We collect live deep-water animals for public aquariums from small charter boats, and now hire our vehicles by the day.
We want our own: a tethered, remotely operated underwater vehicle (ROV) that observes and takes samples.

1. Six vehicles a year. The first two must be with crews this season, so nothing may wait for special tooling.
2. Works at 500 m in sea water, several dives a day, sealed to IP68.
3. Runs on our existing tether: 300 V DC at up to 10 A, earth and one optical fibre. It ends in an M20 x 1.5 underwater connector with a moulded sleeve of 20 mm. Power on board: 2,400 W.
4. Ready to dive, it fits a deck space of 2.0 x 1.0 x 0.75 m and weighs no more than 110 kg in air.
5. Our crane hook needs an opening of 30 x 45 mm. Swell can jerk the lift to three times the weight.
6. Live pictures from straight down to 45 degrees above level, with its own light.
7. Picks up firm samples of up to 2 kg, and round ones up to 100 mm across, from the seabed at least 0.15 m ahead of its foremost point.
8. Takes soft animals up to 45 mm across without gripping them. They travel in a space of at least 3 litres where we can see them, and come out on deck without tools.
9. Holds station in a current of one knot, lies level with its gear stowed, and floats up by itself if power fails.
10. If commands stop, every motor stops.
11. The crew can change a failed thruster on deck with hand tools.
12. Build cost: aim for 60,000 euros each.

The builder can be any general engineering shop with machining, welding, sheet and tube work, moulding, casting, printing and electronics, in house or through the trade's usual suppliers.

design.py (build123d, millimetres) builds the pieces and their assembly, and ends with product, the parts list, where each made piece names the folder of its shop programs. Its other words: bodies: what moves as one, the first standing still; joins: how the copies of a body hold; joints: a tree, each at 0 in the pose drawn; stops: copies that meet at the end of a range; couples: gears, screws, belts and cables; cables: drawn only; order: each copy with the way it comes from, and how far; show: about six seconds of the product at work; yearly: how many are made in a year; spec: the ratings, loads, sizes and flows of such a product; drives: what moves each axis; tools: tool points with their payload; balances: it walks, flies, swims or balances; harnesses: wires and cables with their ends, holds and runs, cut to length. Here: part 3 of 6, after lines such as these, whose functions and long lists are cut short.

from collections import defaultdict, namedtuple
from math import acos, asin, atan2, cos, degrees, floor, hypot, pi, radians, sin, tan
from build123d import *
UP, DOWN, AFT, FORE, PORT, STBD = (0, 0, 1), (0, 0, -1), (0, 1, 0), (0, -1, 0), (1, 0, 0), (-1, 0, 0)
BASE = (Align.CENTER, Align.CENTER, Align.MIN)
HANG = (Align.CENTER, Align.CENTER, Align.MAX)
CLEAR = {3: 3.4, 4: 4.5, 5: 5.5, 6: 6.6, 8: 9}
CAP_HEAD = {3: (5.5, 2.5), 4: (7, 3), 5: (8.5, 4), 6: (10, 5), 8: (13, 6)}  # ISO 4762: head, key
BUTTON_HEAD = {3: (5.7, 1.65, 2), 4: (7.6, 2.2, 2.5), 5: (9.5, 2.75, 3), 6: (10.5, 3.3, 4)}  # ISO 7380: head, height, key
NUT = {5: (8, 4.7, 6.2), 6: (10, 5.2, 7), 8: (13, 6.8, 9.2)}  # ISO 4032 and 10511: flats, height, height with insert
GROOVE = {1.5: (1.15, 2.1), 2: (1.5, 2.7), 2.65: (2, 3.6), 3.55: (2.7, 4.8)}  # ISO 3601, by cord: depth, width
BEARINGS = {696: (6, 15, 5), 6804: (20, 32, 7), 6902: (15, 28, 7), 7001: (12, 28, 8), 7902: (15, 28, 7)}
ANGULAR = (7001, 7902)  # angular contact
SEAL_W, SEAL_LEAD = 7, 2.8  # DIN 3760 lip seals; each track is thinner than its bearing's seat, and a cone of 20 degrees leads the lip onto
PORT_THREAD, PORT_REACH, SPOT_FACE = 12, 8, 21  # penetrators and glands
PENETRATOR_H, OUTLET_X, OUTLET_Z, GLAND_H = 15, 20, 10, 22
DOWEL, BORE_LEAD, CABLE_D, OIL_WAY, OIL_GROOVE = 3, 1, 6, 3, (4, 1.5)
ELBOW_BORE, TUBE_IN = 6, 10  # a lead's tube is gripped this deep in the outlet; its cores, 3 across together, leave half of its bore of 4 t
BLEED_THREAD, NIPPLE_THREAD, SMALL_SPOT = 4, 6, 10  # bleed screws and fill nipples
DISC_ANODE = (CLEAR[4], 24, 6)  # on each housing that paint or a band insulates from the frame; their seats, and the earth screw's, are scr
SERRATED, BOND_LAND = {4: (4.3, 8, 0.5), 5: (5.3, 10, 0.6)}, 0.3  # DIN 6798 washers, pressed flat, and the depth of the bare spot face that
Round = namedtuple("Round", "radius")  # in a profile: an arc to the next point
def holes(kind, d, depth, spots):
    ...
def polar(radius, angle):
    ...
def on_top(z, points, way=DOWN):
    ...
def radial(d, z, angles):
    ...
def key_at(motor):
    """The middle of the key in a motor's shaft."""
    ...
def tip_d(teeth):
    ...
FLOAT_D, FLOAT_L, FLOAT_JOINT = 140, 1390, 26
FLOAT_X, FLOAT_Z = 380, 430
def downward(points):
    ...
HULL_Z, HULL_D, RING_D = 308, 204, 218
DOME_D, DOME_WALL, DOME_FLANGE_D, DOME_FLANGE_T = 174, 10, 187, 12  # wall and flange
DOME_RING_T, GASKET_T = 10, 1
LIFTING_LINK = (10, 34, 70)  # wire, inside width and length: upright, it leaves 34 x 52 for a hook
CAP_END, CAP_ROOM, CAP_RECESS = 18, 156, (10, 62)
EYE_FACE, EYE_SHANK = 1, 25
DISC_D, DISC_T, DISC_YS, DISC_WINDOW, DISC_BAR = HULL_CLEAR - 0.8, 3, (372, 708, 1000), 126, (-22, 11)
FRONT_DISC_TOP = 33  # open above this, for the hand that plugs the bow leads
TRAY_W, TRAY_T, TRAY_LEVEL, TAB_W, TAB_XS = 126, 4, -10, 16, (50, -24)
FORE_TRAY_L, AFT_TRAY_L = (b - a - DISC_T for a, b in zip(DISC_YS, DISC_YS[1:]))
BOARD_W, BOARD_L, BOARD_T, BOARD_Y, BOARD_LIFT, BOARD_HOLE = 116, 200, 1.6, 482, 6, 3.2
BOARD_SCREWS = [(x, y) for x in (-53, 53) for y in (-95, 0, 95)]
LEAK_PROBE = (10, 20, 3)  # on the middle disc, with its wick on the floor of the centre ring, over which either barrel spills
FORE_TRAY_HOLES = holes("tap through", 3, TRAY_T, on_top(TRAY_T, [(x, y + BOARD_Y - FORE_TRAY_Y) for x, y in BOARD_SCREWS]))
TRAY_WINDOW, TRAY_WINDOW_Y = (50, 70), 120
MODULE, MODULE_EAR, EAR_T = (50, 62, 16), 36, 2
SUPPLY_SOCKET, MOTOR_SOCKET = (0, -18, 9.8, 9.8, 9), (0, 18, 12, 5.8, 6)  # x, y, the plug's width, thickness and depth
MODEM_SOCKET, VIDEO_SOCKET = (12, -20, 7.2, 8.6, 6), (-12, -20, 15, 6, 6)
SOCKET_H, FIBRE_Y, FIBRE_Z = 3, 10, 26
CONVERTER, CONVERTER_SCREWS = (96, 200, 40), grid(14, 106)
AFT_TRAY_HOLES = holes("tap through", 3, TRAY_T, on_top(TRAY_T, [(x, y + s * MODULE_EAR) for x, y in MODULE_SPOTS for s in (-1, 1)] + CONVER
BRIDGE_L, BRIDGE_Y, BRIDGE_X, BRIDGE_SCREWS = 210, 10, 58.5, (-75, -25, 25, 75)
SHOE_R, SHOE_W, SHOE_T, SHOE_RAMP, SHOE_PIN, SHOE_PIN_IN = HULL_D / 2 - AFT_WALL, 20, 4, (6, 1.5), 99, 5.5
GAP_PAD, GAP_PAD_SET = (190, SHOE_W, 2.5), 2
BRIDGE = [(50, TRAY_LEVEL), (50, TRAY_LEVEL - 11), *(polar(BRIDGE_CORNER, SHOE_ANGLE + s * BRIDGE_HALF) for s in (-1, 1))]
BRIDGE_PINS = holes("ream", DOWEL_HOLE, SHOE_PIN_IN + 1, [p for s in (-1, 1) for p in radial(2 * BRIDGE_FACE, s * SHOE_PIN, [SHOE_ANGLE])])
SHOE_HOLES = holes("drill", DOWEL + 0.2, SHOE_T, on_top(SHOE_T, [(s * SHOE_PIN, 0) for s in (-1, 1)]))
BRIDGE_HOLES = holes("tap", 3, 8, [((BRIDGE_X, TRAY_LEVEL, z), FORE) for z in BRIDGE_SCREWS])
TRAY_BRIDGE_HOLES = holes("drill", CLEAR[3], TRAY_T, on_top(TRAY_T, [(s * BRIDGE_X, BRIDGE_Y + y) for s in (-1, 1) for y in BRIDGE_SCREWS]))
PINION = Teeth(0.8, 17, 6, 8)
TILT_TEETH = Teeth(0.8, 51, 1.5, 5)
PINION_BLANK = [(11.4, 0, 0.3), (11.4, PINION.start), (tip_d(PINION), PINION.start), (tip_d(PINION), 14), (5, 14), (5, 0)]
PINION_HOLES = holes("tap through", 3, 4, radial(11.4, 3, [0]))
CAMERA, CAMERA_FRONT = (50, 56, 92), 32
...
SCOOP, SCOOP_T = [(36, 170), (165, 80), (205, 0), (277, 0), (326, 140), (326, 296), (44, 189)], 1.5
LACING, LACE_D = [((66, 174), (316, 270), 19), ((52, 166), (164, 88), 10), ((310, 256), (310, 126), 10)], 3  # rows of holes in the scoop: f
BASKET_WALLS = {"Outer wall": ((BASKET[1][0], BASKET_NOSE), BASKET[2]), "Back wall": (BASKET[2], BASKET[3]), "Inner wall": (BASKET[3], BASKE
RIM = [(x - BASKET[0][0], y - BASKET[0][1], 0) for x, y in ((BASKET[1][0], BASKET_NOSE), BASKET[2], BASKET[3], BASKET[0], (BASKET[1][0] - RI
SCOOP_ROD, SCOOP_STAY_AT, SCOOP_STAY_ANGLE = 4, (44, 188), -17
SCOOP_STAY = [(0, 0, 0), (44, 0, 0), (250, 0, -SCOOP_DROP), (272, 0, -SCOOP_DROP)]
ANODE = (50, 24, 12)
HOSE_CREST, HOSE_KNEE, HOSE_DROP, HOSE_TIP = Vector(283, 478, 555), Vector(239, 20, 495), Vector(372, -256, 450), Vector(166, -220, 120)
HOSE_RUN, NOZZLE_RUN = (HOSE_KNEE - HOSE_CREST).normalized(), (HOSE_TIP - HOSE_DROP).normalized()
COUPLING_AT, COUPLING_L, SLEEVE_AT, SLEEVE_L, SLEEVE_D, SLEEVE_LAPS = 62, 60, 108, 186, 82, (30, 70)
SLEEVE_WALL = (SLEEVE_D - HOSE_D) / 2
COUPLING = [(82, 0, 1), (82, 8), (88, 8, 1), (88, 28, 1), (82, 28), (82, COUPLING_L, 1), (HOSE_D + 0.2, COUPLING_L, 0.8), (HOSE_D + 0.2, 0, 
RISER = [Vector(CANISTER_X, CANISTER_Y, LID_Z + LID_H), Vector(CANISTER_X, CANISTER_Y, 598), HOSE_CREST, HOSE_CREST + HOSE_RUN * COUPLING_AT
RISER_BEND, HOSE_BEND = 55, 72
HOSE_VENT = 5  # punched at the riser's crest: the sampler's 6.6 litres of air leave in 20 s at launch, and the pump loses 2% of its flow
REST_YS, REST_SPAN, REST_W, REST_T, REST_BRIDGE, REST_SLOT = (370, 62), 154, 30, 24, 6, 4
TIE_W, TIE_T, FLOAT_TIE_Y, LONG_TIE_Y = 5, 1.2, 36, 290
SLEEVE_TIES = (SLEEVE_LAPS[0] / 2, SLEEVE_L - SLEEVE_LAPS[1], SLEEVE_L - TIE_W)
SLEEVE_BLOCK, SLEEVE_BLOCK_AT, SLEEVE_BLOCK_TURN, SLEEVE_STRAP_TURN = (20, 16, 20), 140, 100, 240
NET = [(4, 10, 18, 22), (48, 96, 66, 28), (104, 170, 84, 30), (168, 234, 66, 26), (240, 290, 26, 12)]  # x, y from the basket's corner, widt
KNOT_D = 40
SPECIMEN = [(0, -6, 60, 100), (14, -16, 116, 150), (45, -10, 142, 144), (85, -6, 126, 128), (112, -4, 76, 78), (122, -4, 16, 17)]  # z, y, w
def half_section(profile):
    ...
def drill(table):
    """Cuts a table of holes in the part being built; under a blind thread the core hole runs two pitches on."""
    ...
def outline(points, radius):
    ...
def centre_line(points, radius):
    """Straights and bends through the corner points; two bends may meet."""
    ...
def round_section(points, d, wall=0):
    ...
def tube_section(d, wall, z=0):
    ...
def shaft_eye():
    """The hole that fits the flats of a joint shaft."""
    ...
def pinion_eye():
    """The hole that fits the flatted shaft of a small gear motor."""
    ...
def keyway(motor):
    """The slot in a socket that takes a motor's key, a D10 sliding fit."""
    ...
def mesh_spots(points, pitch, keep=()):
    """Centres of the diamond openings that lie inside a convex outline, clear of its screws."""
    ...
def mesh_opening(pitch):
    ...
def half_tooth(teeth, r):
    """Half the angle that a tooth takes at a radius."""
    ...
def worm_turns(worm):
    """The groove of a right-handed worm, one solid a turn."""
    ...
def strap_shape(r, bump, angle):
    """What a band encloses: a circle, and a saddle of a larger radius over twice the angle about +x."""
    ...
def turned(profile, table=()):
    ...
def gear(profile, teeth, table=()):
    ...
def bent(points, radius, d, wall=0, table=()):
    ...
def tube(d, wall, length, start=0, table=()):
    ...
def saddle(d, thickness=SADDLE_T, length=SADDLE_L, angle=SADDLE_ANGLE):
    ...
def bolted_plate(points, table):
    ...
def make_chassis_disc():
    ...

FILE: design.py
def make_front_disc():
    with BuildPart() as plate:
        add(make_chassis_disc())
        split(bisect_by=Plane((0, FRONT_DISC_TOP, 0), z_dir=FORE))
        fillet(plate.edges().filter_by(Axis.Z).group_by(Axis.Y)[-1], 2)
    return plate.part


def tray_outline(length):
    """Two tabs at each end, staggered so that two trays share a disc."""
    with BuildSketch() as shape:
        RectangleRounded(TRAY_W, length, 2)
        with Locations([(s * x, s * length / 2) for s in (-1, 1) for x in TAB_XS]):
            Rectangle(TAB_W, 2 * DISC_T - 0.4)
    return shape.sketch


def make_fore_tray():
    with BuildPart() as tray:
        with BuildSketch():
            add(tray_outline(FORE_TRAY_L))
            with Locations((0, TRAY_WINDOW_Y)):
                RectangleRounded(*TRAY_WINDOW, 10, mode=Mode.SUBTRACT)
        extrude(amount=TRAY_T)
        drill(FORE_TRAY_HOLES)
    return tray.part


def make_aft_tray():
    with BuildPart() as tray:
        extrude(tray_outline(AFT_TRAY_L), TRAY_T)
        drill(AFT_TRAY_HOLES + TRAY_BRIDGE_HOLES)
    return tray.part


def make_heat_bridge():
    with BuildPart() as bridge:
        with BuildSketch():
            Polygon(*BRIDGE, align=None)
        extrude(amount=BRIDGE_L / 2, both=True)
        drill(BRIDGE_HOLES + BRIDGE_PINS)
    return bridge.part


def make_heat_shoe():
    """Crowned to the barrel's bore, with a ramp at each end."""
    end = [(2 * SHOE_R, BRIDGE_L / 2 - SHOE_RAMP[0]), (2 * (SHOE_R - SHOE_RAMP[1]), BRIDGE_L / 2), (0, BRIDGE_L / 2)]
    bore = turned([*downward(end), *end])
    with BuildPart() as shoe:
        Box(BRIDGE_L, SHOE_W, 2 * SHOE_T, align=BASE)
        with Locations(Plane((0, 0, SHOE_T - SHOE_R), x_dir=DOWN, z_dir=PORT)):
            add(bore, mode=Mode.INTERSECT)
        drill(SHOE_HOLES)
    return shoe.part


def make_control_board():
    with BuildPart() as board:
        with BuildSketch():
            Rectangle(BOARD_W, BOARD_L)
            with Locations(BOARD_SCREWS):
                Circle(BOARD_HOLE / 2, mode=Mode.SUBTRACT)
        extrude(amount=BOARD_T)
    return board.part


def make_camera_cheek():
    with BuildPart() as cheek:
        with BuildSketch():
            Polygon((0, -CHEEK_R), (CHEEK_L - 20, CHEEK_LOW), (CHEEK_L, CHEEK_LOW), (CHEEK_L, CHEEK_R), (0, CHEEK_R), align=None)
            Circle(CHEEK_R)
        extrude(amount=CHEEK_T)
        drill(CHEEK_HOLES)
    return cheek.part


def make_camera_cradle():
    front = -CAMERA_FRONT - CRADLE_T
    with BuildPart() as cradle:
        with BuildSketch():
            with Locations((0, front + CRADLE_DEPTH)):
                RectangleRounded(2 * CRADLE_X, 2 * CRADLE_DEPTH, CRADLE_R + CRADLE_T)
                RectangleRounded(CAMERA[0], 2 * (CRADLE_DEPTH - CRADLE_T), CRADLE_R, mode=Mode.SUBTRACT)
                Rectangle(4 * CRADLE_X, 2 * CRADLE_DEPTH, align=(Align.CENTER, Align.MIN), mode=Mode.SUBTRACT)
        extrude(amount=CAMERA[2] / 2, both=True)
        drill(holes("drill", CLEAR[3], CRADLE_T, [((x, front, z), AFT) for x, z in CAMERA_SCREWS]))
        drill(holes("drill", CLEAR[3], 2 * CRADLE_X, [((CRADLE_X, y, z), STBD) for y, z in TRUNNION_SCREWS]))
    return cradle.part


def make_tilt_wheel():
    return gear(TILT_WHEEL, TILT_TEETH, TRUNNION_HOLES)


def make_tilt_stub():
    return turned(TILT_STUB, TRUNNION_HOLES)


def make_pinion():
    with BuildPart() as pinion:
        add(gear(PINION_BLANK, PINION, PINION_HOLES))
        extrude(pinion_eye(), PINION.start + PINION.width, mode=Mode.SUBTRACT)
    return pinion.part


# ================================================================ thrusters and guards
def make_pod_tube():
    return turned(POD_TUBE, POD_TUBE_HOLES)


def make_pod_tail():
    return turned(POD_TAIL, POD_TAIL_HOLES + POD_ANODE)


def make_pod_nose():
    return turned(POD_NOSE, POD_NOSE_HOLES + POD_BLEED)


def motor_plate(profile, table, oil_way):
    with BuildPart() as plate:
        revolve(half_section(profile), Axis.Z)
        with BuildSketch(Plane.XY.offset(PLATE_T)):
            SlotCenterPoint(Vector(oil_way) / 2, oil_way, OIL_GROOVE[0])
        extrude(amount=-OIL_GROOVE[1], mode=Mode.SUBTRACT)
        drill(table)
    return plate.part

def make_pod_motor_plate():
    return motor_plate(POD_PLATE, POD_PLATE_HOLES, POD_OIL_WAY)


def make_propeller_shaft():
    with BuildPart() as shaft:
        revolve(half_section(PROP_SHAFT), Axis.Z)
        drill(PROP_SHAFT_HOLES)
        extrude(keyway(POD_MOTOR), SOCKET_HOLES[0].at.Z, mode=Mode.SUBTRACT)
    return shaft.part


def make_spinner():
    return turned(SPINNER, SPINNER_HOLES)


def screw_propeller(rows, count, hand, hub=(HUB_D, HUB_D - 6)):
    with BuildPart() as blade:
        for radius, chord, angle, thickness in rows:
            with BuildSketch(Plane((radius, 0, HUB_L * 0.58), x_dir=(0, *polar(1, hand * angle)), z_dir=PORT)):
                with BuildLine():
                    ThreePointArc((-chord / 2, 0.5), (0, thickness / 2, 0), (chord / 2, 0.5))
                    Line((chord / 2, 0.5), (chord / 2, -0.5))
                    ThreePointArc((chord / 2, -0.5), (0, -thickness / 2, 0), (-chord / 2, -0.5))
                    Line((-chord / 2, -0.5), (-chord / 2, 0.5))
                make_face()
        loft()
    with BuildPart() as propeller:
        Cone(hub[0] / 2, hub[1] / 2, HUB_L, align=BASE)
        with PolarLocations(0, count, 90 * hand):
            add(blade.part)
        drill(holes("drill", 10.2, HUB_L, on_top(HUB_L, [(0, 0)])))
        Box(hub[0] + 2, DOWEL + 0.2, PIN_AT - HUB_AT + DOWEL / 2, align=BASE, mode=Mode.SUBTRACT)  # takes the drive pin
    return propeller.part


def make_right_propeller():
    return screw_propeller(BLADE, 3, 1)


def make_left_propeller():
    return screw_propeller(BLADE, 3, -1)


def make_impeller():
    with BuildPart() as impeller:
        add(screw_propeller(IMPELLER_BLADE, 5, 1, IMPELLER_HUB))
        Cylinder(IMPELLER_D / 2, 3 * HUB_L, mode=Mode.INTERSECT)
    return impeller.part


def make_pump_shroud():
    with BuildPart() as shroud:
        revolve(half_section(SHROUD), Axis.Z)
        for across in (Plane.XZ, Plane.YZ):
            with BuildSketch(across):
                with Locations((0, SHROUD_WINDOW_AT)):
                    RectangleRounded(*SHROUD_WINDOW, 8)
            extrude(amount=GUARD_BAND_D, both=True, mode=Mode.SUBTRACT)
        drill(SHROUD_HOLES)
    return shroud.part


def make_pump_gasket():
    return make_washer(*PUMP_GASKET)


def half_collar(wall, lug, side):
    with BuildSketch() as shape:
        Circle(POD_D / 2 + wall)
        Rectangle(2 * COLLAR_LUG, 2 * lug)
        if side < 0:
            Rectangle(COLLAR_W, 2 * COLLAR_FOOT)
        fillet([v for v in shape.vertices() if abs(hypot(v.X, v.Y) - POD_D / 2 - wall) < 0.01], 6.5)
        Circle(POD_D / 2, mode=Mode.SUBTRACT)
        with Locations((0, side * (COLLAR_GAP + COLLAR_FOOT))):
            Rectangle(4 * COLLAR_LUG, 2 * COLLAR_FOOT, mode=Mode.INTERSECT)
    return shape.sketch


def make_pod_collar():
    with BuildPart() as collar:
        extrude(half_collar(7, 14, -1), COLLAR_W / 2, both=True)
        drill(COLLAR_HOLES)
    return collar.part


def make_collar_cap():
    with BuildPart() as cap:
        extrude(half_collar(4, 16, 1), COLLAR_W / 2, both=True)
        drill(COLLAR_CAP_HOLES)
    return cap.part


def make_guard_band():
    return turned(GUARD_BAND, GUARD_BAND_HOLES)


def make_guard_strut():
    return bent(GUARD_STRUT, WIRE_BEND, STRUT_ROD)


def make_guard_ring():
    with BuildPart() as ring:
        Torus(GUARD_R, GUARD_WIRE / 2)
    return ring.part


def make_guard_rung():
    return tube(GUARD_WIRE, 0, RUNG_L)


def make_guard_hoop():
    return bent(HOOP, HOOP_R, HOOP_ROD)


def make_hoop_stay():
    return bent(HOOP_STAY, WIRE_BEND, STAY_ROD)


def make_hoop_tab():
    with BuildPart() as tab:
        with BuildSketch():
            with Locations((0, HOOP_BOLT / 2)):
                RectangleRounded(*HOOP_TAB[:2], 4)
            Circle(CLEAR[5] / 2, mode=Mode.SUBTRACT)
        extrude(amount=HOOP_TAB[2])
    return tab.part


# ================================================================ arm
def make_gear_case():
    with BuildPart() as case:
        with BuildSketch() as side:
            Polygon((-CASE_R, -CASE_R), (CASE_BACK, -CASE_R), (CASE_BACK, CASE_TOP), (-CASE_R, CASE_TOP), align=None)
            chamfer([v for v in side.vertices() if v.X < 0 or v.Y < 0], CASE_CORNER)
        extrude(amount=CASE_W / 2, both=True)
        drill(WHEEL_BORE)
        chamfer(case.edges().filter_by(GeomType.CIRCLE), BORE_LEAD)
        drill(WORM_BORES)
        chamfer(case.faces().sort_by(Axis.X)[-1].inner_wires()[0].edges(), BORE_LEAD)
        drill(CASE_HOLES)
    return case.part


def make_bearing_cover():
    with BuildPart() as cover:
        revolve(half_section(COVER), Axis.Z)
        with BuildSketch(Plane.XY.offset(COVER_H)):
            SlotArc(Edge.make_three_point_arc((0, -STOP_R), (STOP_R, 0), (0, STOP_R)), STOP_GROOVE[0])
        extrude(amount=-STOP_GROOVE[1], mode=Mode.SUBTRACT)
        drill(COVER_HOLES)
    return cover.part


def make_motor_can():
    with BuildPart() as can:
        revolve(half_section(MOTOR_CAN), Axis.Z)
        Box(CASE_W, CASE_W, 3 * CAN_L, mode=Mode.INTERSECT)
        drill(CAN_HOLES)
    return can.part


def make_joint_motor_plate():
    return motor_plate(JOINT_PLATE, JOINT_PLATE_HOLES, JOINT_OIL_WAY)


def worm_shaft(profile, worm, motor, table):
    with BuildPart() as shaft:
        revolve(half_section(profile), Axis.Z)
        for turn in worm_turns(worm):
            add(turn, mode=Mode.SUBTRACT)
        drill(table)
        extrude(keyway(motor), table[0].at.Z, mode=Mode.SUBTRACT)
    return shaft.part


def make_worm():
    return worm_shaft(WORM_BLANK, JOINT_WORM, JOINT_MOTOR, SOCKET_HOLES)


def keyed_shaft(profile, table):
    """Each end that has a tapped hole has two flats."""
    with BuildPart() as shaft:
        revolve(half_section(profile), Axis.Z)
        with Locations([(0, s * (SHAFT_FLATS + LINK_T) / 2, -h.way.Z * (LINK_AT + TURNTABLE_T / 2)) for h in table for s in (-1, 1)]):
            Box(SHAFT_D, LINK_T, TURNTABLE_T, mode=Mode.SUBTRACT)
        with BuildSketch(*(Plane.YZ.rotated((0, 0, a)).offset(KEY_FLOOR) for a in KEY_ANGLES)):
            SlotOverall(KEY[1], KEY[0], rotation=90)
        extrude(amount=KEY[0], mode=Mode.SUBTRACT)
        drill(table)
    return shaft.part


def make_joint_shaft():
    return keyed_shaft(JOINT_SHAFT, JOINT_SHAFT_HOLES)


def make_yaw_shaft():
    return keyed_shaft(YAW_SHAFT, YAW_SHAFT_HOLES)


def make_wheel_spacer():
    return turned(WHEEL_SPACER)


def make_arm_foot():
    return bolted_plate(ARM_FOOT, ARM_FOOT_HOLES)


def make_turntable():
    with BuildPart() as table:
        with BuildSketch():
            Rectangle(2 * LINK_R, 2 * LINK_AT)
            add(shaft_eye(), mode=Mode.SUBTRACT)
        extrude(amount=TURNTABLE_T)
        drill(TURNTABLE_HOLES + TURNTABLE_DOWELS + stop_holes("yaw", TURNTABLE_T))
    return table.part


def make_upper_arm_plate():
    with BuildPart() as plate:
        with BuildSketch():
            add(outline(UPPER_PLATE, 6))
            Circle(CASE_R + 1, mode=Mode.SUBTRACT)
            with Locations((LEAD_AT, 0)):
                SlotCenterToCenter(2 * CENTRES, LEAD_WINDOW, rotation=90, mode=Mode.SUBTRACT)
        extrude(amount=LINK_T)
        drill(UPPER_PLATE_HOLES)
    return plate.part


def fork(length, table):
    with BuildPart() as plate:
        with BuildSketch():
            Circle(LINK_R)
            Rectangle(length, 2 * LINK_R, align=(Align.MIN, Align.CENTER))
            add(shaft_eye(), mode=Mode.SUBTRACT)
        extrude(amount=LINK_T)
        fillet(plate.edges().filter_by(Axis.Z).group_by(Axis.X)[-1], 3)
        drill(table)
    return plate.part


def make_shoulder_fork():
    return fork(FORK_CLEAR + TURNTABLE_T, SHOULDER_FORK_HOLES)


def make_fork_plate():
    return fork(FOREARM_AT + FOREARM_FLAT - 0.5, FORK_PLATE_HOLES)


def make_shoulder_bumper():
    with BuildPart() as bumper:
        with BuildSketch():
            RectangleRounded(*BUMPER[:2], 3)
            with Locations(BUMPER_SCREWS):
                Circle(CLEAR[4] / 2, mode=Mode.SUBTRACT)
        extrude(amount=BUMPER[2])
    return bumper.part


def make_shoulder_shield():
    with BuildPart() as shield:
        extrude(outline(SHIELD, 9), SHIELD_T, dir=UP)
        drill(SHIELD_HOLES)
    return shield.part


def make_junction_box():
    with BuildPart() as box:
        with BuildSketch():
            RectangleRounded(*BOX[:2], 4)
        extrude(amount=-BOX[2])
        with BuildSketch():
            RectangleRounded(*BOX_ROOM[:2], 9)
        extrude(amount=-BOX_ROOM[2], mode=Mode.SUBTRACT)
        drill(BOX_HOLES)
    return box.part


def lid_outline():
    with BuildSketch() as shape:
        RectangleRounded(*BOX[:2], 4)
        with Locations(LID_SCREWS):
            Circle(CLEAR[4] / 2, mode=Mode.SUBTRACT)
    return shape.sketch


def make_box_lid():
    with BuildPart() as lid:
        extrude(lid_outline(), LID_T)
    return lid.part


def make_box_gasket():
    with BuildPart() as gasket:
        with BuildSketch():
            add(lid_outline())
            RectangleRounded(*BOX_ROOM[:2], 9, mode=Mode.SUBTRACT)
        extrude(amount=GASKET_T)
    return gasket.part


def make_forearm():
    with BuildPart() as forearm:
        revolve(half_section(FOREARM), Axis.Z)
        with Locations([(s * (LINK_AT + LINK_T), 0) for s in (-1, 1)]):
            Box(2 * LINK_T, FOREARM_D, FOREARM_FLAT, align=BASE, mode=Mode.SUBTRACT)
        drill(FOREARM_HOLES)
    return forearm.part


def make_cable_guard():
    with BuildPart() as guard:
        with BuildSketch():
            add(outline(CABLE_GUARD, 7))
            with Locations([(LEAD_AT, y) for y in LEAD_ROW]):
                Circle(CABLE_D / 2, mode=Mode.SUBTRACT)
                Rectangle(2 * CABLE_D, LEAD_MOUTH, align=(Align.MAX, Align.CENTER), mode=Mode.SUBTRACT)
        extrude(amount=CABLE_GUARD_T)
        drill(CABLE_GUARD_HOLES)
    return guard.part


def make_wrist_motor_plate():
    return turned(WRIST_PLATE, WRIST_PLATE_HOLES)


def make_wrist_housing():
    return turned(WRIST_HOUSING, WRIST_HOUSING_HOLES)


def make_wrist_spindle():
    return gear(SPINDLE, WRIST_TEETH, SPINDLE_GROOVES)


def make_jaw_worm():
    return worm_shaft(JAW_WORM_BLANK, JAW_WORM, HAND_MOTOR, JAW_WORM_HOLES)


def make_palm():
    with BuildPart() as palm:
        Box(*PALM, align=BASE)
        fillet(palm.edges().filter_by(Axis.Y).group_by(Axis.Z)[-1], PALM[2] - JAW_PIVOT)
        with Locations((0, 0, PALM_HUB)):
            Box(PALM[0], PALM_SLOT, PALM[2], align=BASE, mode=Mode.SUBTRACT)
        drill(PALM_HOLES)
    return palm.part


def make_finger():
    with BuildPart() as finger:
        with BuildSketch():
            add(outline(FINGER, 3))
            Circle(FINGER_HUB)
            Circle(3.15, mode=Mode.SUBTRACT)
        extrude(amount=FINGER_T)
        drill(FINGER_HOLES)
    return finger.part


def make_finger_pad():
    root, tip = map(Vector, FINGER_PAD[:2])
    run = (tip - root).normalized()
    middle = (root + tip) / 2 + run.cross(Vector(UP)) * (PAD_NOTCH_R - PAD_NOTCH_DEEP)
    with BuildPart() as pad:
        with BuildSketch():
            add(outline(FINGER_PAD, 1.5))
            with Locations([middle + run * PAD_NOTCH_PITCH * (k - (PAD_NOTCHES - 1) / 2) for k in range(PAD_NOTCHES)]):
                Circle(PAD_NOTCH_R, mode=Mode.SUBTRACT)
        extrude(amount=JAW_TEETH.width)
        drill(FINGER_PAD_HOLES)
    return pad.part


# ================================================================ lamps
def lamp_housing(lamp):
    with BuildPart() as housing:
        revolve(half_section(lamp_body(lamp)), Axis.Z)
        with Locations((0, lamp.body / 2, 0)):
            Box(lamp.body, 2 * LAMP_FLAT, CLAMP_L + 2, align=BASE, mode=Mode.SUBTRACT)
        drill(lamp_holes(lamp) + lamp_anode(lamp))
    return housing.part


def make_bow_lamp_body():
    return lamp_housing(BOW_LAMP)


def make_side_lamp_body():
    return lamp_housing(SIDE_LAMP)


def make_bow_lamp_bezel():
    return turned(bezel(BOW_LAMP))


def make_side_lamp_bezel():
    return turned(bezel(SIDE_LAMP))


def make_tube_clamp():
    with BuildPart() as clamp:
        with BuildSketch() as side:
            Polygon((-CLAMP_L / 2, COLLAR_GAP), (CLAMP_L / 2, COLLAR_GAP), (CLAMP_L / 2, CLAMP_H), (-CLAMP_L / 2, CLAMP_H), align=None)
            fillet(side.vertices().group_by(Axis.Y)[-1], 2)
            Circle(TUBE_D / 2, mode=Mode.SUBTRACT)
        extrude(amount=CLAMP_W / 2, both=True)
        drill(CLAMP_HOLES)
    return clamp.part


def make_lamp_plate():
    with BuildPart() as plate:
        with BuildSketch():
            with Locations((0, LAMP_OFFSET / 2)):
                RectangleRounded(CLAMP_L - 1, LAMP_OFFSET + CLAMP_W, 4)
        extrude(amount=LAMP_PLATE_T)
        drill(LAMP_PLATE_HOLES)
    return plate.part


def make_lamp_arm():
    with BuildPart() as arm:
        extrude(outline(LAMP_ARM, 6), LAMP_ARM_T, dir=UP)
        drill(LAMP_ARM_HOLES)
    return arm.part


# ================================================================ sampler and basket
def make_canister():
    with BuildPart() as canister:
        revolve(half_section(CANISTER), Axis.Z)
        drill(holes("flat", DUCT_D + 0.2, CANISTER_D / 4, radial(CANISTER_D, DUCT_AT, [0])))
    return canister.part


def make_canister_base():
    return turned(CANISTER_BASE)


def make_canister_lid():
    return turned(CANISTER_LID, CANISTER_LID_HOLES)


def make_pump_duct():
    return tube(DUCT_D, DUCT_WALL, DUCT_L)


def make_pump_screen():
    with BuildPart() as screen:
        with BuildSketch():
            Rectangle(*SCREEN)
            with Locations((0, SCREEN_RISE)):
                with GridLocations(*SCREEN_PITCH, *SCREEN_SLOTS):
                    SlotOverall(*SCREEN_SLOT, mode=Mode.SUBTRACT)
        extrude(amount=SCREEN_T)
    return screen.part


def make_hose_coupling():
    return turned(COUPLING)


def make_sight_sleeve():
    return tube(SLEEVE_D, SLEEVE_WALL, SLEEVE_L)


def make_sleeve_block():
    with BuildPart() as block:
        with BuildSketch():
            Rectangle(SLEEVE_D / 2 + SLEEVE_BLOCK[0], SLEEVE_BLOCK[1], align=(Align.MIN, Align.CENTER))
            Circle(SLEEVE_D / 2, mode=Mode.SUBTRACT)
        extrude(amount=SLEEVE_BLOCK[2])
    return block.part


def make_hose_rest():
    """Lies between float and hose; the band and the tie pass over a tongue at each end."""
    with BuildPart() as rest:
        with BuildSketch():
            Rectangle(REST_SPAN, REST_W, align=(Align.MIN, Align.CENTER))
            Circle(FLOAT_D / 2, mode=Mode.SUBTRACT)
            with Locations((REST_SPAN, 0)):
                Circle(HOSE_D / 2, mode=Mode.SUBTRACT)
        extrude(amount=REST_T / 2, both=True)
        with BuildSketch():
            for x, d in ((0, FLOAT_D), (REST_SPAN, HOSE_D)):
                with Locations((x, 0)):
                    Circle(d / 2 + REST_BRIDGE + REST_SLOT)
                    Circle(d / 2 + REST_BRIDGE, mode=Mode.SUBTRACT)
        extrude(amount=REST_T / 2, mode=Mode.SUBTRACT)
    return rest.part


def from_corner(points):
    return [(x - BASKET[0][0], y - BASKET[0][1]) for x, y in points]

def make_basket_floor():
    with BuildPart() as panel:
        with BuildSketch():
            Polygon(*from_corner(BASKET), align=None)
            offset(amount=3)
            with Locations(mesh_spots(from_corner(BASKET), MESH_PITCH, from_corner(BASKET_SCREWS))):
                Rectangle(mesh_opening(MESH_PITCH), mesh_opening(MESH_PITCH), 45, mode=Mode.SUBTRACT)
            with Locations(from_corner(BASKET_SCREWS)):
                Circle(CLEAR[4] / 2, mode=Mode.SUBTRACT)
        extrude(amount=MESH_T)
    return panel.part


def basket_wall(name):
    a, b = BASKET_WALLS[name]
    length = round((Vector(b) - Vector(a)).length) - 4
    with BuildPart() as panel:
        with BuildSketch():
            RectangleRounded(length, WALL_H, 2)
            with Locations(mesh_spots([(x * length / 2, y * WALL_H / 2) for x, y in ((-1, -1), (1, -1), (1, 1), (-1, 1))], MESH_PITCH)):
                Rectangle(mesh_opening(MESH_PITCH), mesh_opening(MESH_PITCH), 45, mode=Mode.SUBTRACT)
        extrude(amount=MESH_T)
    return panel.part


def make_outer_wall():
    return basket_wall("Outer wall")


def make_back_wall():
    return basket_wall("Back wall")


def make_inner_wall():
    return basket_wall("Inner wall")


def make_basket_rim():
    return bent(RIM, WIRE_BEND, RIM_ROD)


def make_scoop():
    with BuildPart() as scoop:
        extrude(outline(from_corner(SCOOP), 4), SCOOP_T, dir=UP)
        for *ends, count in LACING:
            a, b = map(Vector, from_corner(ends))
            with Locations([a + (b - a) * k / (count - 1) for k in range(count)]):
                Hole(LACE_D / 2)
    return scoop.part


def make_scoop_stay():
    return bent(SCOOP_STAY, WIRE_BEND, SCOOP_ROD)


# ================================================================ bought parts
def hexagon(flats, z=0):
    with BuildSketch(Plane.XY.offset(z)) as shape:
        RegularPolygon(flats / 2, 6, major_radius=False)
    return shape.sketch


def make_cap_screw(size, length):
    head, key = CAP_HEAD[size]
    with BuildPart() as screw:
        revolve(half_section([(0, -length), (size, -length, 0.4), (size, 0), (head, 0), (head, size, 0.3), (0, size)]), Axis.Z)
        extrude(hexagon(key, size), -0.55 * size, mode=Mode.SUBTRACT)
    return screw.part


def make_button_screw(size, length):
    head, height, key = BUTTON_HEAD[size]
    with BuildPart() as screw:
        revolve(half_section([(0, -length), (size, -length, 0.4), (size, 0), (head, 0), (head, 0.3), Round(head * 0.6), (key * 1.3, height), (0, height)]), Axis.Z)
        extrude(hexagon(key, height), -0.6 * height, mode=Mode.SUBTRACT)
    return screw.part


def make_set_screw(size, length):
    with BuildPart() as screw:
        revolve(half_section([(0, -length), (size, -length, 0.4), (size, 0), (0, 0)]), Axis.Z)
        extrude(hexagon(size / 2), -0.4 * size, mode=Mode.SUBTRACT)
    return screw.part


def make_nut(size, locking=False):
    flats, height, full = NUT[size]
    with BuildPart() as nut:
        extrude(hexagon(flats), height)
        if locking:
            Cylinder(0.46 * flats, full, align=BASE)
        Hole(size / 2)
    return nut.part


def make_knurled_nut():
    return turned([(10, 0), (10, 6.5), (20, 6.5, 0.4), (20, 11.5, 0.4), (5, 11.5), (5, 0)])


def make_washer(bore, d, thickness):
    return tube(d, (d - bore) / 2, thickness)


def make_pin(d, length):
    return turned([(0, 0), (d, 0, 0.3), (d, length, 0.3), (0, length)])


def make_threaded_rod(d, length):
    return turned([(0, -length), (d, -length, 0.4), (d, 0, 0.4), (0, 0)])


def make_o_ring(bore, cord):
    with BuildPart() as ring:
        Torus((bore + cord) / 2, cord / 2)
    return ring.part


def make_bearing_ring(number, outer):
    bore, d, width = BEARINGS[number]
    race = round(bore + 0.32 * (d - bore), 1)
    return turned([(d, 0, 0.3), (d, width, 0.3), (race + 0.1, width), (race + 0.1, 0)] if outer else [(race, 0), (race, width), (bore, width, 0.3), (bore, 0, 0.3)])


def make_lip_seal(bore, d):
    return turned([(d, 0, 0.5), (d, SEAL_W, 0.5), (d - 3, SEAL_W), (d - 3, 2), (bore + 4.5, 2), (bore + 4.5, 6.5), (bore + 3, 6.5), (bore, 5), (bore + 3, 2), (bore + 3, 0)])


def throated_wheel(teeth, worm, hub, ease):
    """A worm wheel: each gap curves round the worm. hub: bore, diameter, length."""
    m, (bore, hub_d, hub_l) = teeth.module, hub
    throat = worm.pitch_d / 2 + (HOB_RELIEF - 1) * m
    hob, wrap = tip_d(teeth) / 2 + throat, 55
    with BuildPart() as gap:
        with BuildSketch():
            with BuildLine():
                low, high = ([polar(r, side * (180 / teeth.count - half_tooth(teeth, r) + degrees(ease / r))) for r in (tip_d(teeth) / 2 + k * m for k in (-2.25, -1, 0.2))] for side in (-1, 1))
                ThreePointArc(*low)
                Line(low[2], high[2])
                ThreePointArc(*high[::-1])
                Line(high[0], low[0])
            make_face()
        revolve(axis=Axis((hob, 0, 0), AFT), revolution_arc=2 * wrap)
    with BuildPart() as wheel:
        Cylinder(tip_d(teeth) / 2 + m / 4, teeth.width)
        Torus(hob, throat, mode=Mode.SUBTRACT)
        with PolarLocations(hob, teeth.count, teeth.phase + 180 / teeth.count):
            add(Rot(-teeth.helix, 0, 0) * Rot(0, -wrap, 0) * Pos(-hob, 0) * gap.part, mode=Mode.SUBTRACT)
        Cylinder(hub_d / 2, hub_l)
        Hole(bore / 2)
    return wheel.part


def make_worm_wheel():
    with BuildPart() as wheel:
        add(throated_wheel(JOINT_TEETH, JOINT_WORM, WHEEL_HUB, JOINT_EASE))
        Box(2 * KEYWAY_TOP, KEY[0], 2 * KEY[1], mode=Mode.SUBTRACT)
    return wheel.part


def make_jaw_wheel():
    with BuildPart() as wheel:
        add(throated_wheel(JAW_TEETH, JAW_WORM, JAW_HUB, JAW_EASE))
        drill(JAW_WHEEL_HOLES)
    return wheel.part


def make_circlip():
    with BuildPart() as clip:
        extrude(tube_section(23.6, 2.3), 1.2)
        with Locations((-11, 0)):
            Box(6, 2.5, 4, mode=Mode.SUBTRACT)
    return clip.part


def make_key(width, length):
    with BuildPart() as key:
        with BuildSketch(Plane.YZ):
            SlotOverall(length, width, rotation=90)
        extrude(amount=width)
    return key.part


def motor_holes(motor):
    return holes("tap through", motor.screw, 7, on_top(0, motor_screws(motor)))


def make_motor(motor):
    with BuildPart() as case:
        gears, encoder = -0.36 * motor.length, 12 - motor.length
        revolve(half_section([(0, -motor.length), (motor.d - 3, -motor.length, 1), (motor.d - 3, encoder), (motor.d - 0.4, encoder, 0.5), (motor.d - 0.4, gears), (motor.d, gears), (motor.d, 0, 0.4),
                              (motor.boss, 0), (motor.boss, motor.boss_h), (motor.shaft + 0.1, motor.boss_h), (motor.shaft + 0.1, -5), (motor.shaft + 4.1, -5), (motor.shaft + 4.1, -7), (0, -7)]), Axis.Z)
        if motor is POD_MOTOR:
            with Locations((0, 0, -motor.length)):
                Box(LEAD_BOSS, LEAD_BOSS, 18, align=HANG)
        else:
            with Locations((MOTOR_PLUG_X, 0, -motor.length)):
                Box(*MOTOR_PLUG, align=BASE, mode=Mode.SUBTRACT)
        drill(motor_holes(motor))
    return case.part


def make_motor_shaft(motor, keyed=True):
    with BuildPart() as shaft:
        revolve(half_section([(0, -7), (motor.shaft, -7), (motor.shaft, motor.reach, 0.4), (0, motor.reach)]), Axis.Z)
        if keyed:
            extrude(tube_section(motor.shaft + 4, 0, -7), 2)  # the gearbox's own bearing locates it endwise
            with BuildSketch(Plane.YZ.offset(motor.shaft / 2 - motor.key.in_shaft)):
                with Locations((0, key_at(motor))):
                    SlotOverall(motor.key.length, motor.key.width, rotation=90)
            extrude(amount=motor.key.width, mode=Mode.SUBTRACT)
        else:
            with Locations((MOTOR_FLAT, 0, motor.reach)):
                Box(motor.shaft, motor.shaft, 0.75 * motor.reach, align=HANG, mode=Mode.SUBTRACT)
    return shaft.part


SERVO_HOLES = holes("tap through", 3, 6, on_top(0, SERVO_SCREWS))
CAMERA_HOLES = holes("tap through", 3, 6, [((x, -CAMERA_FRONT, z), AFT) for x, z in CAMERA_SCREWS] + [((s * CAMERA[0] / 2, y, z), (-s, 0, 0)) for s in (-1, 1) for y, z in TRUNNION_SCREWS])
SAMPLE_CAMERA_HOLES = lamp_holes(BOW_LAMP)[:2]
BLADDER_HOLES = holes("tap through", 5, 10, [((0, -BLADDER_D / 2 - 4, z), AFT) for z in BLADDER_SCREWS])


def make_tilt_servo():
    with BuildPart() as servo:
        with BuildSketch():
            with Locations((SERVO[0] / 2 - SERVO[1] / 2, 0)):
                RectangleRounded(*SERVO[:2], 3)
        extrude(amount=-SERVO[2])
        Cylinder(5.97, 2, align=BASE)
        drill(SERVO_HOLES + holes("drill", 6.1, 9, on_top(2, [(0, 0)])))
    return servo.part


def make_zoom_camera():
    with BuildPart() as camera:
        with BuildSketch():
            with Locations((0, CAMERA[1] / 2 - CAMERA_FRONT)):
                RectangleRounded(*CAMERA[:2], 3)
        extrude(amount=CAMERA[2] / 2 - 4, both=True)
        with Locations((0, 0, -CAMERA[2] / 2 - 4)):
            Cylinder(20, 8, align=BASE)  # lens
            Cone(17, 12, 3, align=BASE, mode=Mode.SUBTRACT)
        with Locations((-10, -16, CAMERA[2] / 2 - 4), (10, 8, CAMERA[2] / 2 - 4)):
            Box(20, 12, 5, align=BASE)  # sockets
        drill(CAMERA_HOLES)
    return camera.part


def make_sample_camera():
    with BuildPart() as camera:
        revolve(half_section([(0, 0), (BOW_LAMP.body, 0, 3), (BOW_LAMP.body, 64), (48, 64), (48, 82, 1.5), (34, 82), (32, 79), (0, 79)]), Axis.Z)
        with Locations((0, BOW_LAMP.body / 2, 0)):
            Box(BOW_LAMP.body, 2 * LAMP_FLAT, CLAMP_L + 2, align=BASE, mode=Mode.SUBTRACT)
        with Locations((-32, 8, 72)):
            Box(34, 12, 12)
        with Locations((-45, 30, 74)):
            Box(22, 50, 22)  # scaling lasers
        drill(SAMPLE_CAMERA_HOLES + holes("drill", 7, 2, on_top(85, [(-45, 15), (-45, 45)])))
    return camera.part


def make_dome():
    inner = DOME_D - 2 * DOME_WALL
    return turned([(0, -DOME_D / 2), Round(DOME_D / 2), (DOME_D, 0), (DOME_FLANGE_D - 0.2, 0), (DOME_FLANGE_D - 0.2, DOME_FLANGE_T, 1), (inner, DOME_FLANGE_T), (inner, 0), Round(-inner / 2), (0, -inner / 2)])


def fitting(thread, flats, profile, reach=PORT_REACH):
    """A part that screws into a port: thread below z = 0, a hexagon, and a round body."""
    with BuildPart() as part:
        Cylinder(thread / 2, reach, align=HANG)
        extrude(hexagon(flats), 5)
        revolve(half_section([(0, 5), *profile, (0, profile[-1][1])]), Axis.Z)
    return part.part


def make_fill_valve():
    return fitting(PORT_THREAD, 16, [(15, 5), (15, 12), (12, 12), (12, GLAND_H, 1)])


def make_angle_penetrator():
    with BuildPart() as penetrator:
        add(fitting(PORT_THREAD, 16, [(15, 5), (15, PENETRATOR_H, 2)]))
        with Locations(Plane((0, 0, OUTLET_Z), z_dir=PORT)):
            Cone(4.6, 4.4, OUTLET_X, align=BASE)
    return penetrator.part


def make_oil_elbow():
    with BuildPart() as elbow:
        add(make_angle_penetrator())
        drill(holes("drill", ELBOW_BORE, PORT_REACH + OUTLET_Z + 3, on_top(-PORT_REACH, [(0, 0)], UP)) + holes("drill", CABLE_D + 0.2, OUTLET_X, [((OUTLET_X, 0, OUTLET_Z), STBD)]))
    return elbow.part


def make_gland():
    with BuildPart() as gland:
        add(fitting(PORT_THREAD, 15, [(14.5, 5), (14.5, 17), (11, GLAND_H)]))
        Hole(CABLE_D / 2)
    return gland.part


def make_tether_socket():
    return fitting(20, 30, [(28, 5), (28, 34, 1)], CAP_END)


def make_depth_sensor():
    return fitting(PORT_THREAD, 16, [(15, 5), (15, 16, 2)])


def make_vent_plug():
    return fitting(PORT_THREAD, 16, [(10, 5), (10, 9, 1)])


def make_bleed_screw():
    return make_button_screw(BLEED_THREAD, 6)


def make_fill_nipple():
    with BuildPart() as nipple:
        Cylinder(NIPPLE_THREAD / 2, 6, align=HANG)
        extrude(hexagon(8), 3)
        with Locations((0, 0, 3)):
            Cone(1, 3, 2, align=HANG, mode=Mode.SUBTRACT)
    return nipple.part


def make_oil_bottle():
    return fitting(PORT_THREAD, 16, [(46, 5, 4), (46, 42), (32, 50), (32, 70, 5)], 6)


def make_arm_compensator():
    with BuildPart() as can:
        revolve(half_section([(0, 3), (BLADDER_D - 6, 3), (BLADDER_D - 6, 0), (BLADDER_D, 0, 1), (BLADDER_D, BLADDER_L, 4), (0, BLADDER_L)]), Axis.Z)
        with Locations((0, 2 - BLADDER_D / 2, sum(BLADDER_SCREWS) / 2)):
            Box(24, 12, 70)
        with Locations([(x, 0, BLADDER_L) for x in (-14, 14)]):
            Cylinder(5, 12, align=BASE)  # hose tails
        drill(BLADDER_HOLES)
    return can.part


def potted_module(size, screws, sockets=()):
    """A potted unit on a base plate with ears."""
    with BuildPart() as module:
        Box(*size, align=BASE)
        chamfer(module.edges().group_by(Axis.Z)[-1], 1)
        with BuildSketch():
            RectangleRounded(size[0], 2 * max(y for _, y in screws) + 9, 7)
            with Locations(screws):
                Circle(CLEAR[3] / 2, mode=Mode.SUBTRACT)
        extrude(amount=EAR_T)
        for x, y, wide, thick, deep in sockets:
            with Locations((x, y, size[2] + SOCKET_H)):
                Box(wide + 2, thick + 2, SOCKET_H, align=HANG)
                Box(wide, thick, deep, align=HANG, mode=Mode.SUBTRACT)
    return module.part


def make_motor_driver():
    return potted_module(MODULE, [(0, -MODULE_EAR), (0, MODULE_EAR)], [SUPPLY_SOCKET, MOTOR_SOCKET])


def make_fibre_modem():
    with BuildPart() as modem:
        add(potted_module(MODULE, [(0, -MODULE_EAR), (0, MODULE_EAR)], [MODEM_SOCKET, VIDEO_SOCKET]))
        with Locations((0, FIBRE_Y - 8, MODULE[2])):
            Box(14, 16, FIBRE_Z - MODULE[2] + 7, align=BASE)
        with Locations((0, FIBRE_Y, FIBRE_Z)):
            Box(6.4, 20, 9.4, mode=Mode.SUBTRACT)  # LC socket
    return modem.part


def make_arm_driver():
    return potted_module(ARM_DRIVER, [(0, -ARM_DRIVER_EAR), (0, ARM_DRIVER_EAR)], ARM_SOCKETS.values())


def make_converter():
    return potted_module(CONVERTER, CONVERTER_SCREWS)


def make_led_unit(lamp):
    d, height = lamp.glass - 8.2, LAMP_ROOM - GLASS_T
    return turned([(0, 0), (d, 0, 0.5), (d, height), (d - 3, height), Round(-d), (10, 6), (8, 10), (0, 10)])


def make_lamp_glass(lamp):
    return turned([(0, 0), (lamp.glass - 0.2, 0, 0.5), (lamp.glass - 0.2, GLASS_T, 0.5), (0, GLASS_T)])


def make_band(d, bump, angle, lock):
    """A worm-drive band as it lies round a tube and its saddle, with the screw housing at the angle lock."""
    with BuildPart() as band:
        extrude(strap_shape(d / 2 + BAND_T, d / 2 + bump + BAND_T, angle), BAND_W / 2, both=True)
        with PolarLocations(d / 2 + 4, 1, lock):
            Box(8, 18, BAND_W + 2)
            Cylinder(3.2, 30, rotation=(90, 0, 0))
        extrude(strap_shape(d / 2, d / 2 + bump, angle), BAND_W, both=True, mode=Mode.SUBTRACT)
    return band.part


def make_hull_strap():
    """A T-bolt strap as it lies round the hull and its saddle."""
    r, outside = HULL_D / 2, HULL_D / 2 + HULL_STRAP_T
    with BuildPart() as lock:
        with Locations([(0, s * T_BOLT_SPAN / 2) for s in (-1, 1)]):
            Cylinder(T_BOLT_EYE / 2, HULL_STRAP_W)
        Cylinder(T_BOLT[0] / 2, T_BOLT[1], rotation=(90, 0, 0))
        with BuildSketch(Plane.XZ.offset((T_BOLT_SPAN + T_BOLT_EYE) / 2 - 2)):
            RegularPolygon(NUT[8][0] / 2, 6, major_radius=False, rotation=30)
        extrude(amount=NUT[8][1])
    with BuildPart() as strap:
        extrude(strap_shape(outside, outside + SADDLE_T, SADDLE_ANGLE), HULL_STRAP_W / 2, both=True)
        with PolarLocations(outside + T_BOLT[0] / 2 + 0.8, 1, T_BOLT_TURN):
            add(lock.part)
        extrude(strap_shape(r, r + SADDLE_T, SADDLE_ANGLE), HULL_STRAP_W, both=True, mode=Mode.SUBTRACT)
    return strap.part


def make_hose_clip():
    with BuildPart() as clip:
        extrude(tube_section(HOSE_D + 2 * BAND_T, BAND_T), BAND_W / 2, both=True)
        with Locations((HOSE_D / 2 + 4.2, 0)):
            Box(8, 18, BAND_W + 2)
            Cylinder(3.2, 30, rotation=(90, 0, 0))
    return clip.part


def make_gap_pad():
    """At its free thickness: the shoe squeezes it by a fifth."""
    with BuildPart() as pad:
        Box(*GAP_PAD, align=BASE)
    return pad.part


def make_tie_mount():
    with BuildPart() as mount:
        Box(*TIE_MOUNT, align=BASE)
        with Locations((0, 0, TIE_MOUNT[2] / 2)):
            Box(TIE_MOUNT_SLOT[0], TIE_MOUNT[1], TIE_MOUNT_SLOT[1], mode=Mode.SUBTRACT)
    return mount.part


def make_leak_probe():
    with BuildPart() as probe:
        with BuildSketch():
            RectangleRounded(*LEAK_PROBE[:2], 2)
        extrude(amount=LEAK_PROBE[2])
    return probe.part


def make_lift_foam():
    return saddle(FLOAT_D, *LIFT_FOAM)


def make_trim_weight():
    with BuildPart() as weight:
        Box(*WEIGHT, align=BASE)
        chamfer(weight.edges().group_by(Axis.Z)[-1], 2)
        with Locations((WEIGHT_BOLT, 0), (-WEIGHT_BOLT, 0)):
            Hole(CLEAR[6] / 2)
    return weight.part


def make_tie(d, bump=0):
    with BuildPart() as tie:
        if bump:
            angle = degrees(asin(REST_W / (d + 2 * bump)))
            extrude(strap_shape(d / 2 + TIE_T, d / 2 + bump + TIE_T, angle), TIE_W / 2, both=True)
            extrude(strap_shape(d / 2, d / 2 + bump, angle), TIE_W, both=True, mode=Mode.SUBTRACT)
        else:
            extrude(tube_section(d + 2 * TIE_T, TIE_T), TIE_W / 2, both=True)
        with Locations((-d / 2 - 3.2, 0)):
            Box(6, 8, TIE_W + 3)
    return tie.part


def hose_station(y):
    """On the port float's axis, with own x toward the hose; and how far off the hose lies."""
    across = HOSE_CREST + HOSE_RUN * ((y - HOSE_CREST.Y) / HOSE_RUN.Y) - Vector(FLOAT_X, y, FLOAT_Z)
    return Plane((FLOAT_X, y, FLOAT_Z), x_dir=across, z_dir=FORE).location, across.length


def make_long_tie():
    """As it lies round float and hose together."""
    span, big, small = hose_station(LONG_TIE_Y)[1], FLOAT_D / 2, HOSE_D / 2 + 0.6
    leave = degrees(acos((big - small) / span))
    with BuildPart() as tie:
        for grow, mode in ((TIE_T, Mode.ADD), (0, Mode.SUBTRACT)):
            near = [polar(big + grow, a) for a in (leave, 180, -leave)]
            far = [Vector(polar(small + grow, a)) + (span, 0) for a in (-leave, 0, leave)]
            with BuildSketch():
                with BuildLine():
                    ThreePointArc(*near)
                    Line(near[2], far[0])
                    ThreePointArc(*far)
                    Line(far[2], near[0])
                make_face()
            extrude(amount=TIE_W / 2, both=True, mode=mode)
        with PolarLocations(big + 3.2, 1, -100):
            Box(6, 8, TIE_W + 3)
    return tie.part


def make_sleeve_strap():
    """A tie along the sight sleeve, which links two of those round it."""
    low, high = SLEEVE_TIES[1] - TIE_W / 2, SLEEVE_TIES[2] + TIE_W / 2
    with BuildPart() as strap:
        with Locations((SLEEVE_D / 2 + TIE_T, 0, high)):
            Box(TIE_T, TIE_W, high - low, align=(Align.MIN, Align.CENTER, Align.MAX))
            Box(6, TIE_W + 3, 8, align=(Align.MIN, Align.CENTER, Align.MAX))
    return strap.part


def make_hose(points, bend):
    """Ribbed suction hose along its way, from its first point."""
    path = centre_line([p - points[0] for p in points], bend)
    ribs = round(path.length / HOSE_RIB)
    planes, across = [], Vector(PORT)
    for k in range(2 * ribs + 1):
        along = path.tangent_at(k / ribs / 2)
        across = (across - along * across.dot(along)).normalized()
        planes.append(Plane(path.position_at(k / ribs / 2), x_dir=across, z_dir=along))
    outside = [Wire.make_circle((HOSE_D if k % 2 else HOSE_ROOT) / 2, plane) for k, plane in enumerate(planes)]
    inside = [Wire.make_circle(HOSE_BORE / 2, plane) for plane in planes[::2]]
    lofts = [Solid.make_loft(outside[2 * k:2 * k + 3]) for k in range(ribs)] + [Solid.make_loft(inside, ruled=True)]
    walls = [face for solid in lofts for face in solid.faces() if len(face.edges()) > 1]
    return Solid(Shell(walls + [Face(outside[k], [inside[k]]) for k in (0, -1)])).fix()


def make_riser_hose():
    path = centre_line([p - RISER[0] for p in RISER], RISER_BEND)
    ribs = round(path.length / HOSE_RIB)
    crest = max((path.position_at((k + 0.5) / ribs) for k in range(ribs)), key=lambda p: p.Z)
    return make_hose(RISER, RISER_BEND).cut(Solid.make_cylinder(HOSE_VENT / 2, HOSE_D, Plane(crest)))


def make_eye_bolt():
    with BuildPart() as bolt:  # the head of DIN 580 M8
        Cylinder(4, EYE_SHANK, align=HANG)
        Cone(10, 8, 6, align=BASE)
        with Locations((0, 0, 19)):
            Torus(14, 4, rotation=(90, 0, 0))
    return bolt.part


def make_lifting_link():
    """About the centre of one of its bows."""
    wire, wide, long = LIFTING_LINK
    r, straight = (wide + wire) / 2, long - wide
    half = [(straight / 2, r, 0), (-r, r, 0), (-r, -r, 0), (straight / 2, -r, 0)]
    with BuildPart() as link:
        sweep(round_section(half, wire), centre_line(half, r))
        mirror(about=Plane.YZ.offset(straight / 2))
    return link.part


def make_anode():
    with BuildPart() as block:
        Box(*ANODE, align=BASE)
        chamfer(block.edges().group_by(Axis.Z)[-1], 3)
        Hole(CLEAR[6] / 2)
    return block.part


def make_rolled_net():
    with BuildPart() as net:
        for x, y, wide, high in NET:
            with BuildSketch(Plane((x, y, high / 2), x_dir=(1, -1, 0), z_dir=(1, 1, 0))):
                Ellipse(wide / 2, high / 2)
        loft()
        with Locations((6, 8, 8)):
            Sphere(KNOT_D / 2)  # knotted round the corner of the rim
        add(Pos(0, 0, -RIM_ROD / 2) * make_basket_rim(), mode=Mode.SUBTRACT)
    return net.part


def make_specimen():
    with BuildPart() as specimen:
        for z, y, wide, long in SPECIMEN:
            with BuildSketch(Plane.XY.offset(z)):
                with Locations((0, y)):
                    Ellipse(wide / 2, long / 2)
        loft()
    return specimen.part


# ================================================================ where each copy goes, in the order of assembly
PLACES, BODIES, AT = defaultdict(list), defaultdict(list, frame=[]), {}
JOINS, JOINTS, COUPLES, DRIVES, STOPS, STANDARD = [], [], [], [], [], {}


def frame(at, z, x=None):
    return Plane(at, x_dir=x, z_dir=z).location


def along(x, y, z):
    """Own z aft, own y up."""
    return frame((x, y, z), AFT, STBD)


def point(at, *local):
    return (at * Pos(*local)).position


def way(at, local=UP):
    return point(at, *local) - at.position


def mouth(at, hole, lift=0, x=None):
    """The place of what goes into a hole: z points out of it."""
    out = way(at, -hole.way)
    return frame(point(at, *hole.at) + out * lift, out, x and Vector(x) - out * out.dot(Vector(x)))


def join(kind, copy, *others):
    JOINS.extend([copy, other, kind] for other in others)


def hinge(name, on, at, span=None, **how):
    JOINTS.append({"name": name, "type": "hinge", "on": on, "moves": name, "at": at.position, "axis": way(at), **({"range": span} if span else {}), **({"after": UNSTOW[name]} if name in UNSTOW else {}), **how})


class Steps(list):
    """The steps that build one group. A copy comes from its own +z side, from -z if side is -1, or from the direction given."""

    def __init__(self, name, body="frame"):
        self.name, self.body = name, body

    def copy(self, piece, at, body=None):
        PLACES[piece].append(at)
        name = f"{piece}-{len(PLACES[piece])}"
        BODIES[body or self.body].append(name)
        AT[name] = at
        return name

    def step(self, names, at, side, travel, **how):
        come = way(at) * side if isinstance(side, int) else Vector(side)
        self.append({"put": names, **({} if not self or "in_place" in how or "path" in how else {"from": come, "travel": travel}), **how})

    def put(self, piece, at, side=1, travel=60, body=None, **how):
        name = self.copy(piece, at, body)
        self.step([name], at, side, travel, **how)
        return name

    def unit(self, fixed, moving, at, body, side=1, travel=60, on=None):
        names = [self.copy(fixed, at, on), self.copy(moving, at, body)]
        self.step(names, at, side, travel)
        return names

    def fit(self, group, come=UP, travel=80, **how):
        first = not self
        self.append({"group": group.name, "steps": group})
        self.append({"put": ["@" + group.name], **({} if first or "path" in how else {"from": come, "travel": travel}), **how})

    def standard(self, piece, bought, at, *args, **how):
        STANDARD[piece] = bought
        return self.put(piece, at, *args, **how)

    def screws(self, at, table, grip, length, head="Cap", then=()):
        """then: the further moves by which a screw leaves a narrow place."""
        size = f"M{BOLT.get(table[0].d, table[0].d)}x{length}"
        piece = f"{head} screw {size}"
        STANDARD[piece] = {"Cap": "ISO4762 ", "Button": "ISO7380 ", "Set": "ISO4026 "}[head] + size
        return [self.put(piece, mouth(at, hole, grip), travel=length + 2, **({"path": [way(at, -hole.way) * (length + 10), *then]} if then else {})) for hole in table]

    def bonding_screws(self, at, table, wall, length, then=()):
        """Radial screws of a spigot joint, each with a serrated washer on its bare land."""
        size = table[0].d
        for hole in table:
            self.put(f"Serrated washer M{size}", mouth(at, hole, wall - BOND_LAND), travel=10, **({"path": [way(at, -hole.way) * 10, *then]} if then else {}))
        self.screws(at, table, wall - BOND_LAND + SERRATED[size][2], length, "Button", then)

    def motor(self, piece, size, at, body, side=1):
        """A gear motor, with the key in its shaft."""
        names = self.unit(piece, piece + " shaft", at, body, side)
        self.put(f"Motor key {size.key.width}x{size.key.length}", at * Pos(size.shaft / 2 - size.key.in_shaft, 0, key_at(size)), way(at, PORT), 8, body)
        return names

    def bolts(self, at, table, grip, length):
        """Screws through the holes, with lock nuts behind them."""
        for hole in table:
            self.screws(at, [hole], grip, length)
            self.standard(f"Lock nut M{BOLT[hole.d]}", f"ISO7040 M{BOLT[hole.d]}", mouth(at, hole, -hole.depth) * Rot(180, 0, 0), travel=20)

    def o_ring(self, at, d, z, cord, side=1):
        depth, width = GROOVE[cord]
        bore = floor(2 * (round(d) - 2 * depth if side > 0 else d + 2 * depth - 2 * cord) + 0.5) / 2
        return self.standard(f"O-ring {bore:g}x{cord}", f"ORING {bore:g}x{cord}", at * Pos(0, 0, z + width / 2), in_place="opened")  # stretched or folded into its groove

    def bearing(self, number, at, on, body, side=1, travel=60):
        if number not in ANGULAR:
            STANDARD.update({f"Bearing {number} {ring}": f"BEARING {number}" for ring in ("outer", "inner")})
        return self.unit(f"Bearing {number} outer", f"Bearing {number} inner", at, body, side, travel, on)

    def pin(self, d, length, at, *into):
        name = self.standard(f"Pin {d}x{length}", f"ISO2338 {d}x{length}", at, travel=length + 12)
        join("press", name, *into)
        return name

    def anodes(self, at, table):
        for hole in table:
            self.put("Disc anode", mouth(at, hole), travel=10)
        self.screws(at, table, DISC_ANODE[2], 12, "Button")

    def plug(self, piece, at, table):
        self.put(piece, mouth(at, table[-1]), travel=20)

    def weld(self, piece, at, side, *onto, travel=40):
        name = self.put(piece, at, side, travel)
        join("weld", name, *onto)  # TIG
        return name

    def band(self, piece, at, *round_these):
        join("clamp", self.put(piece, at, in_place="wound"), *round_these)  # laid round open and screwed shut
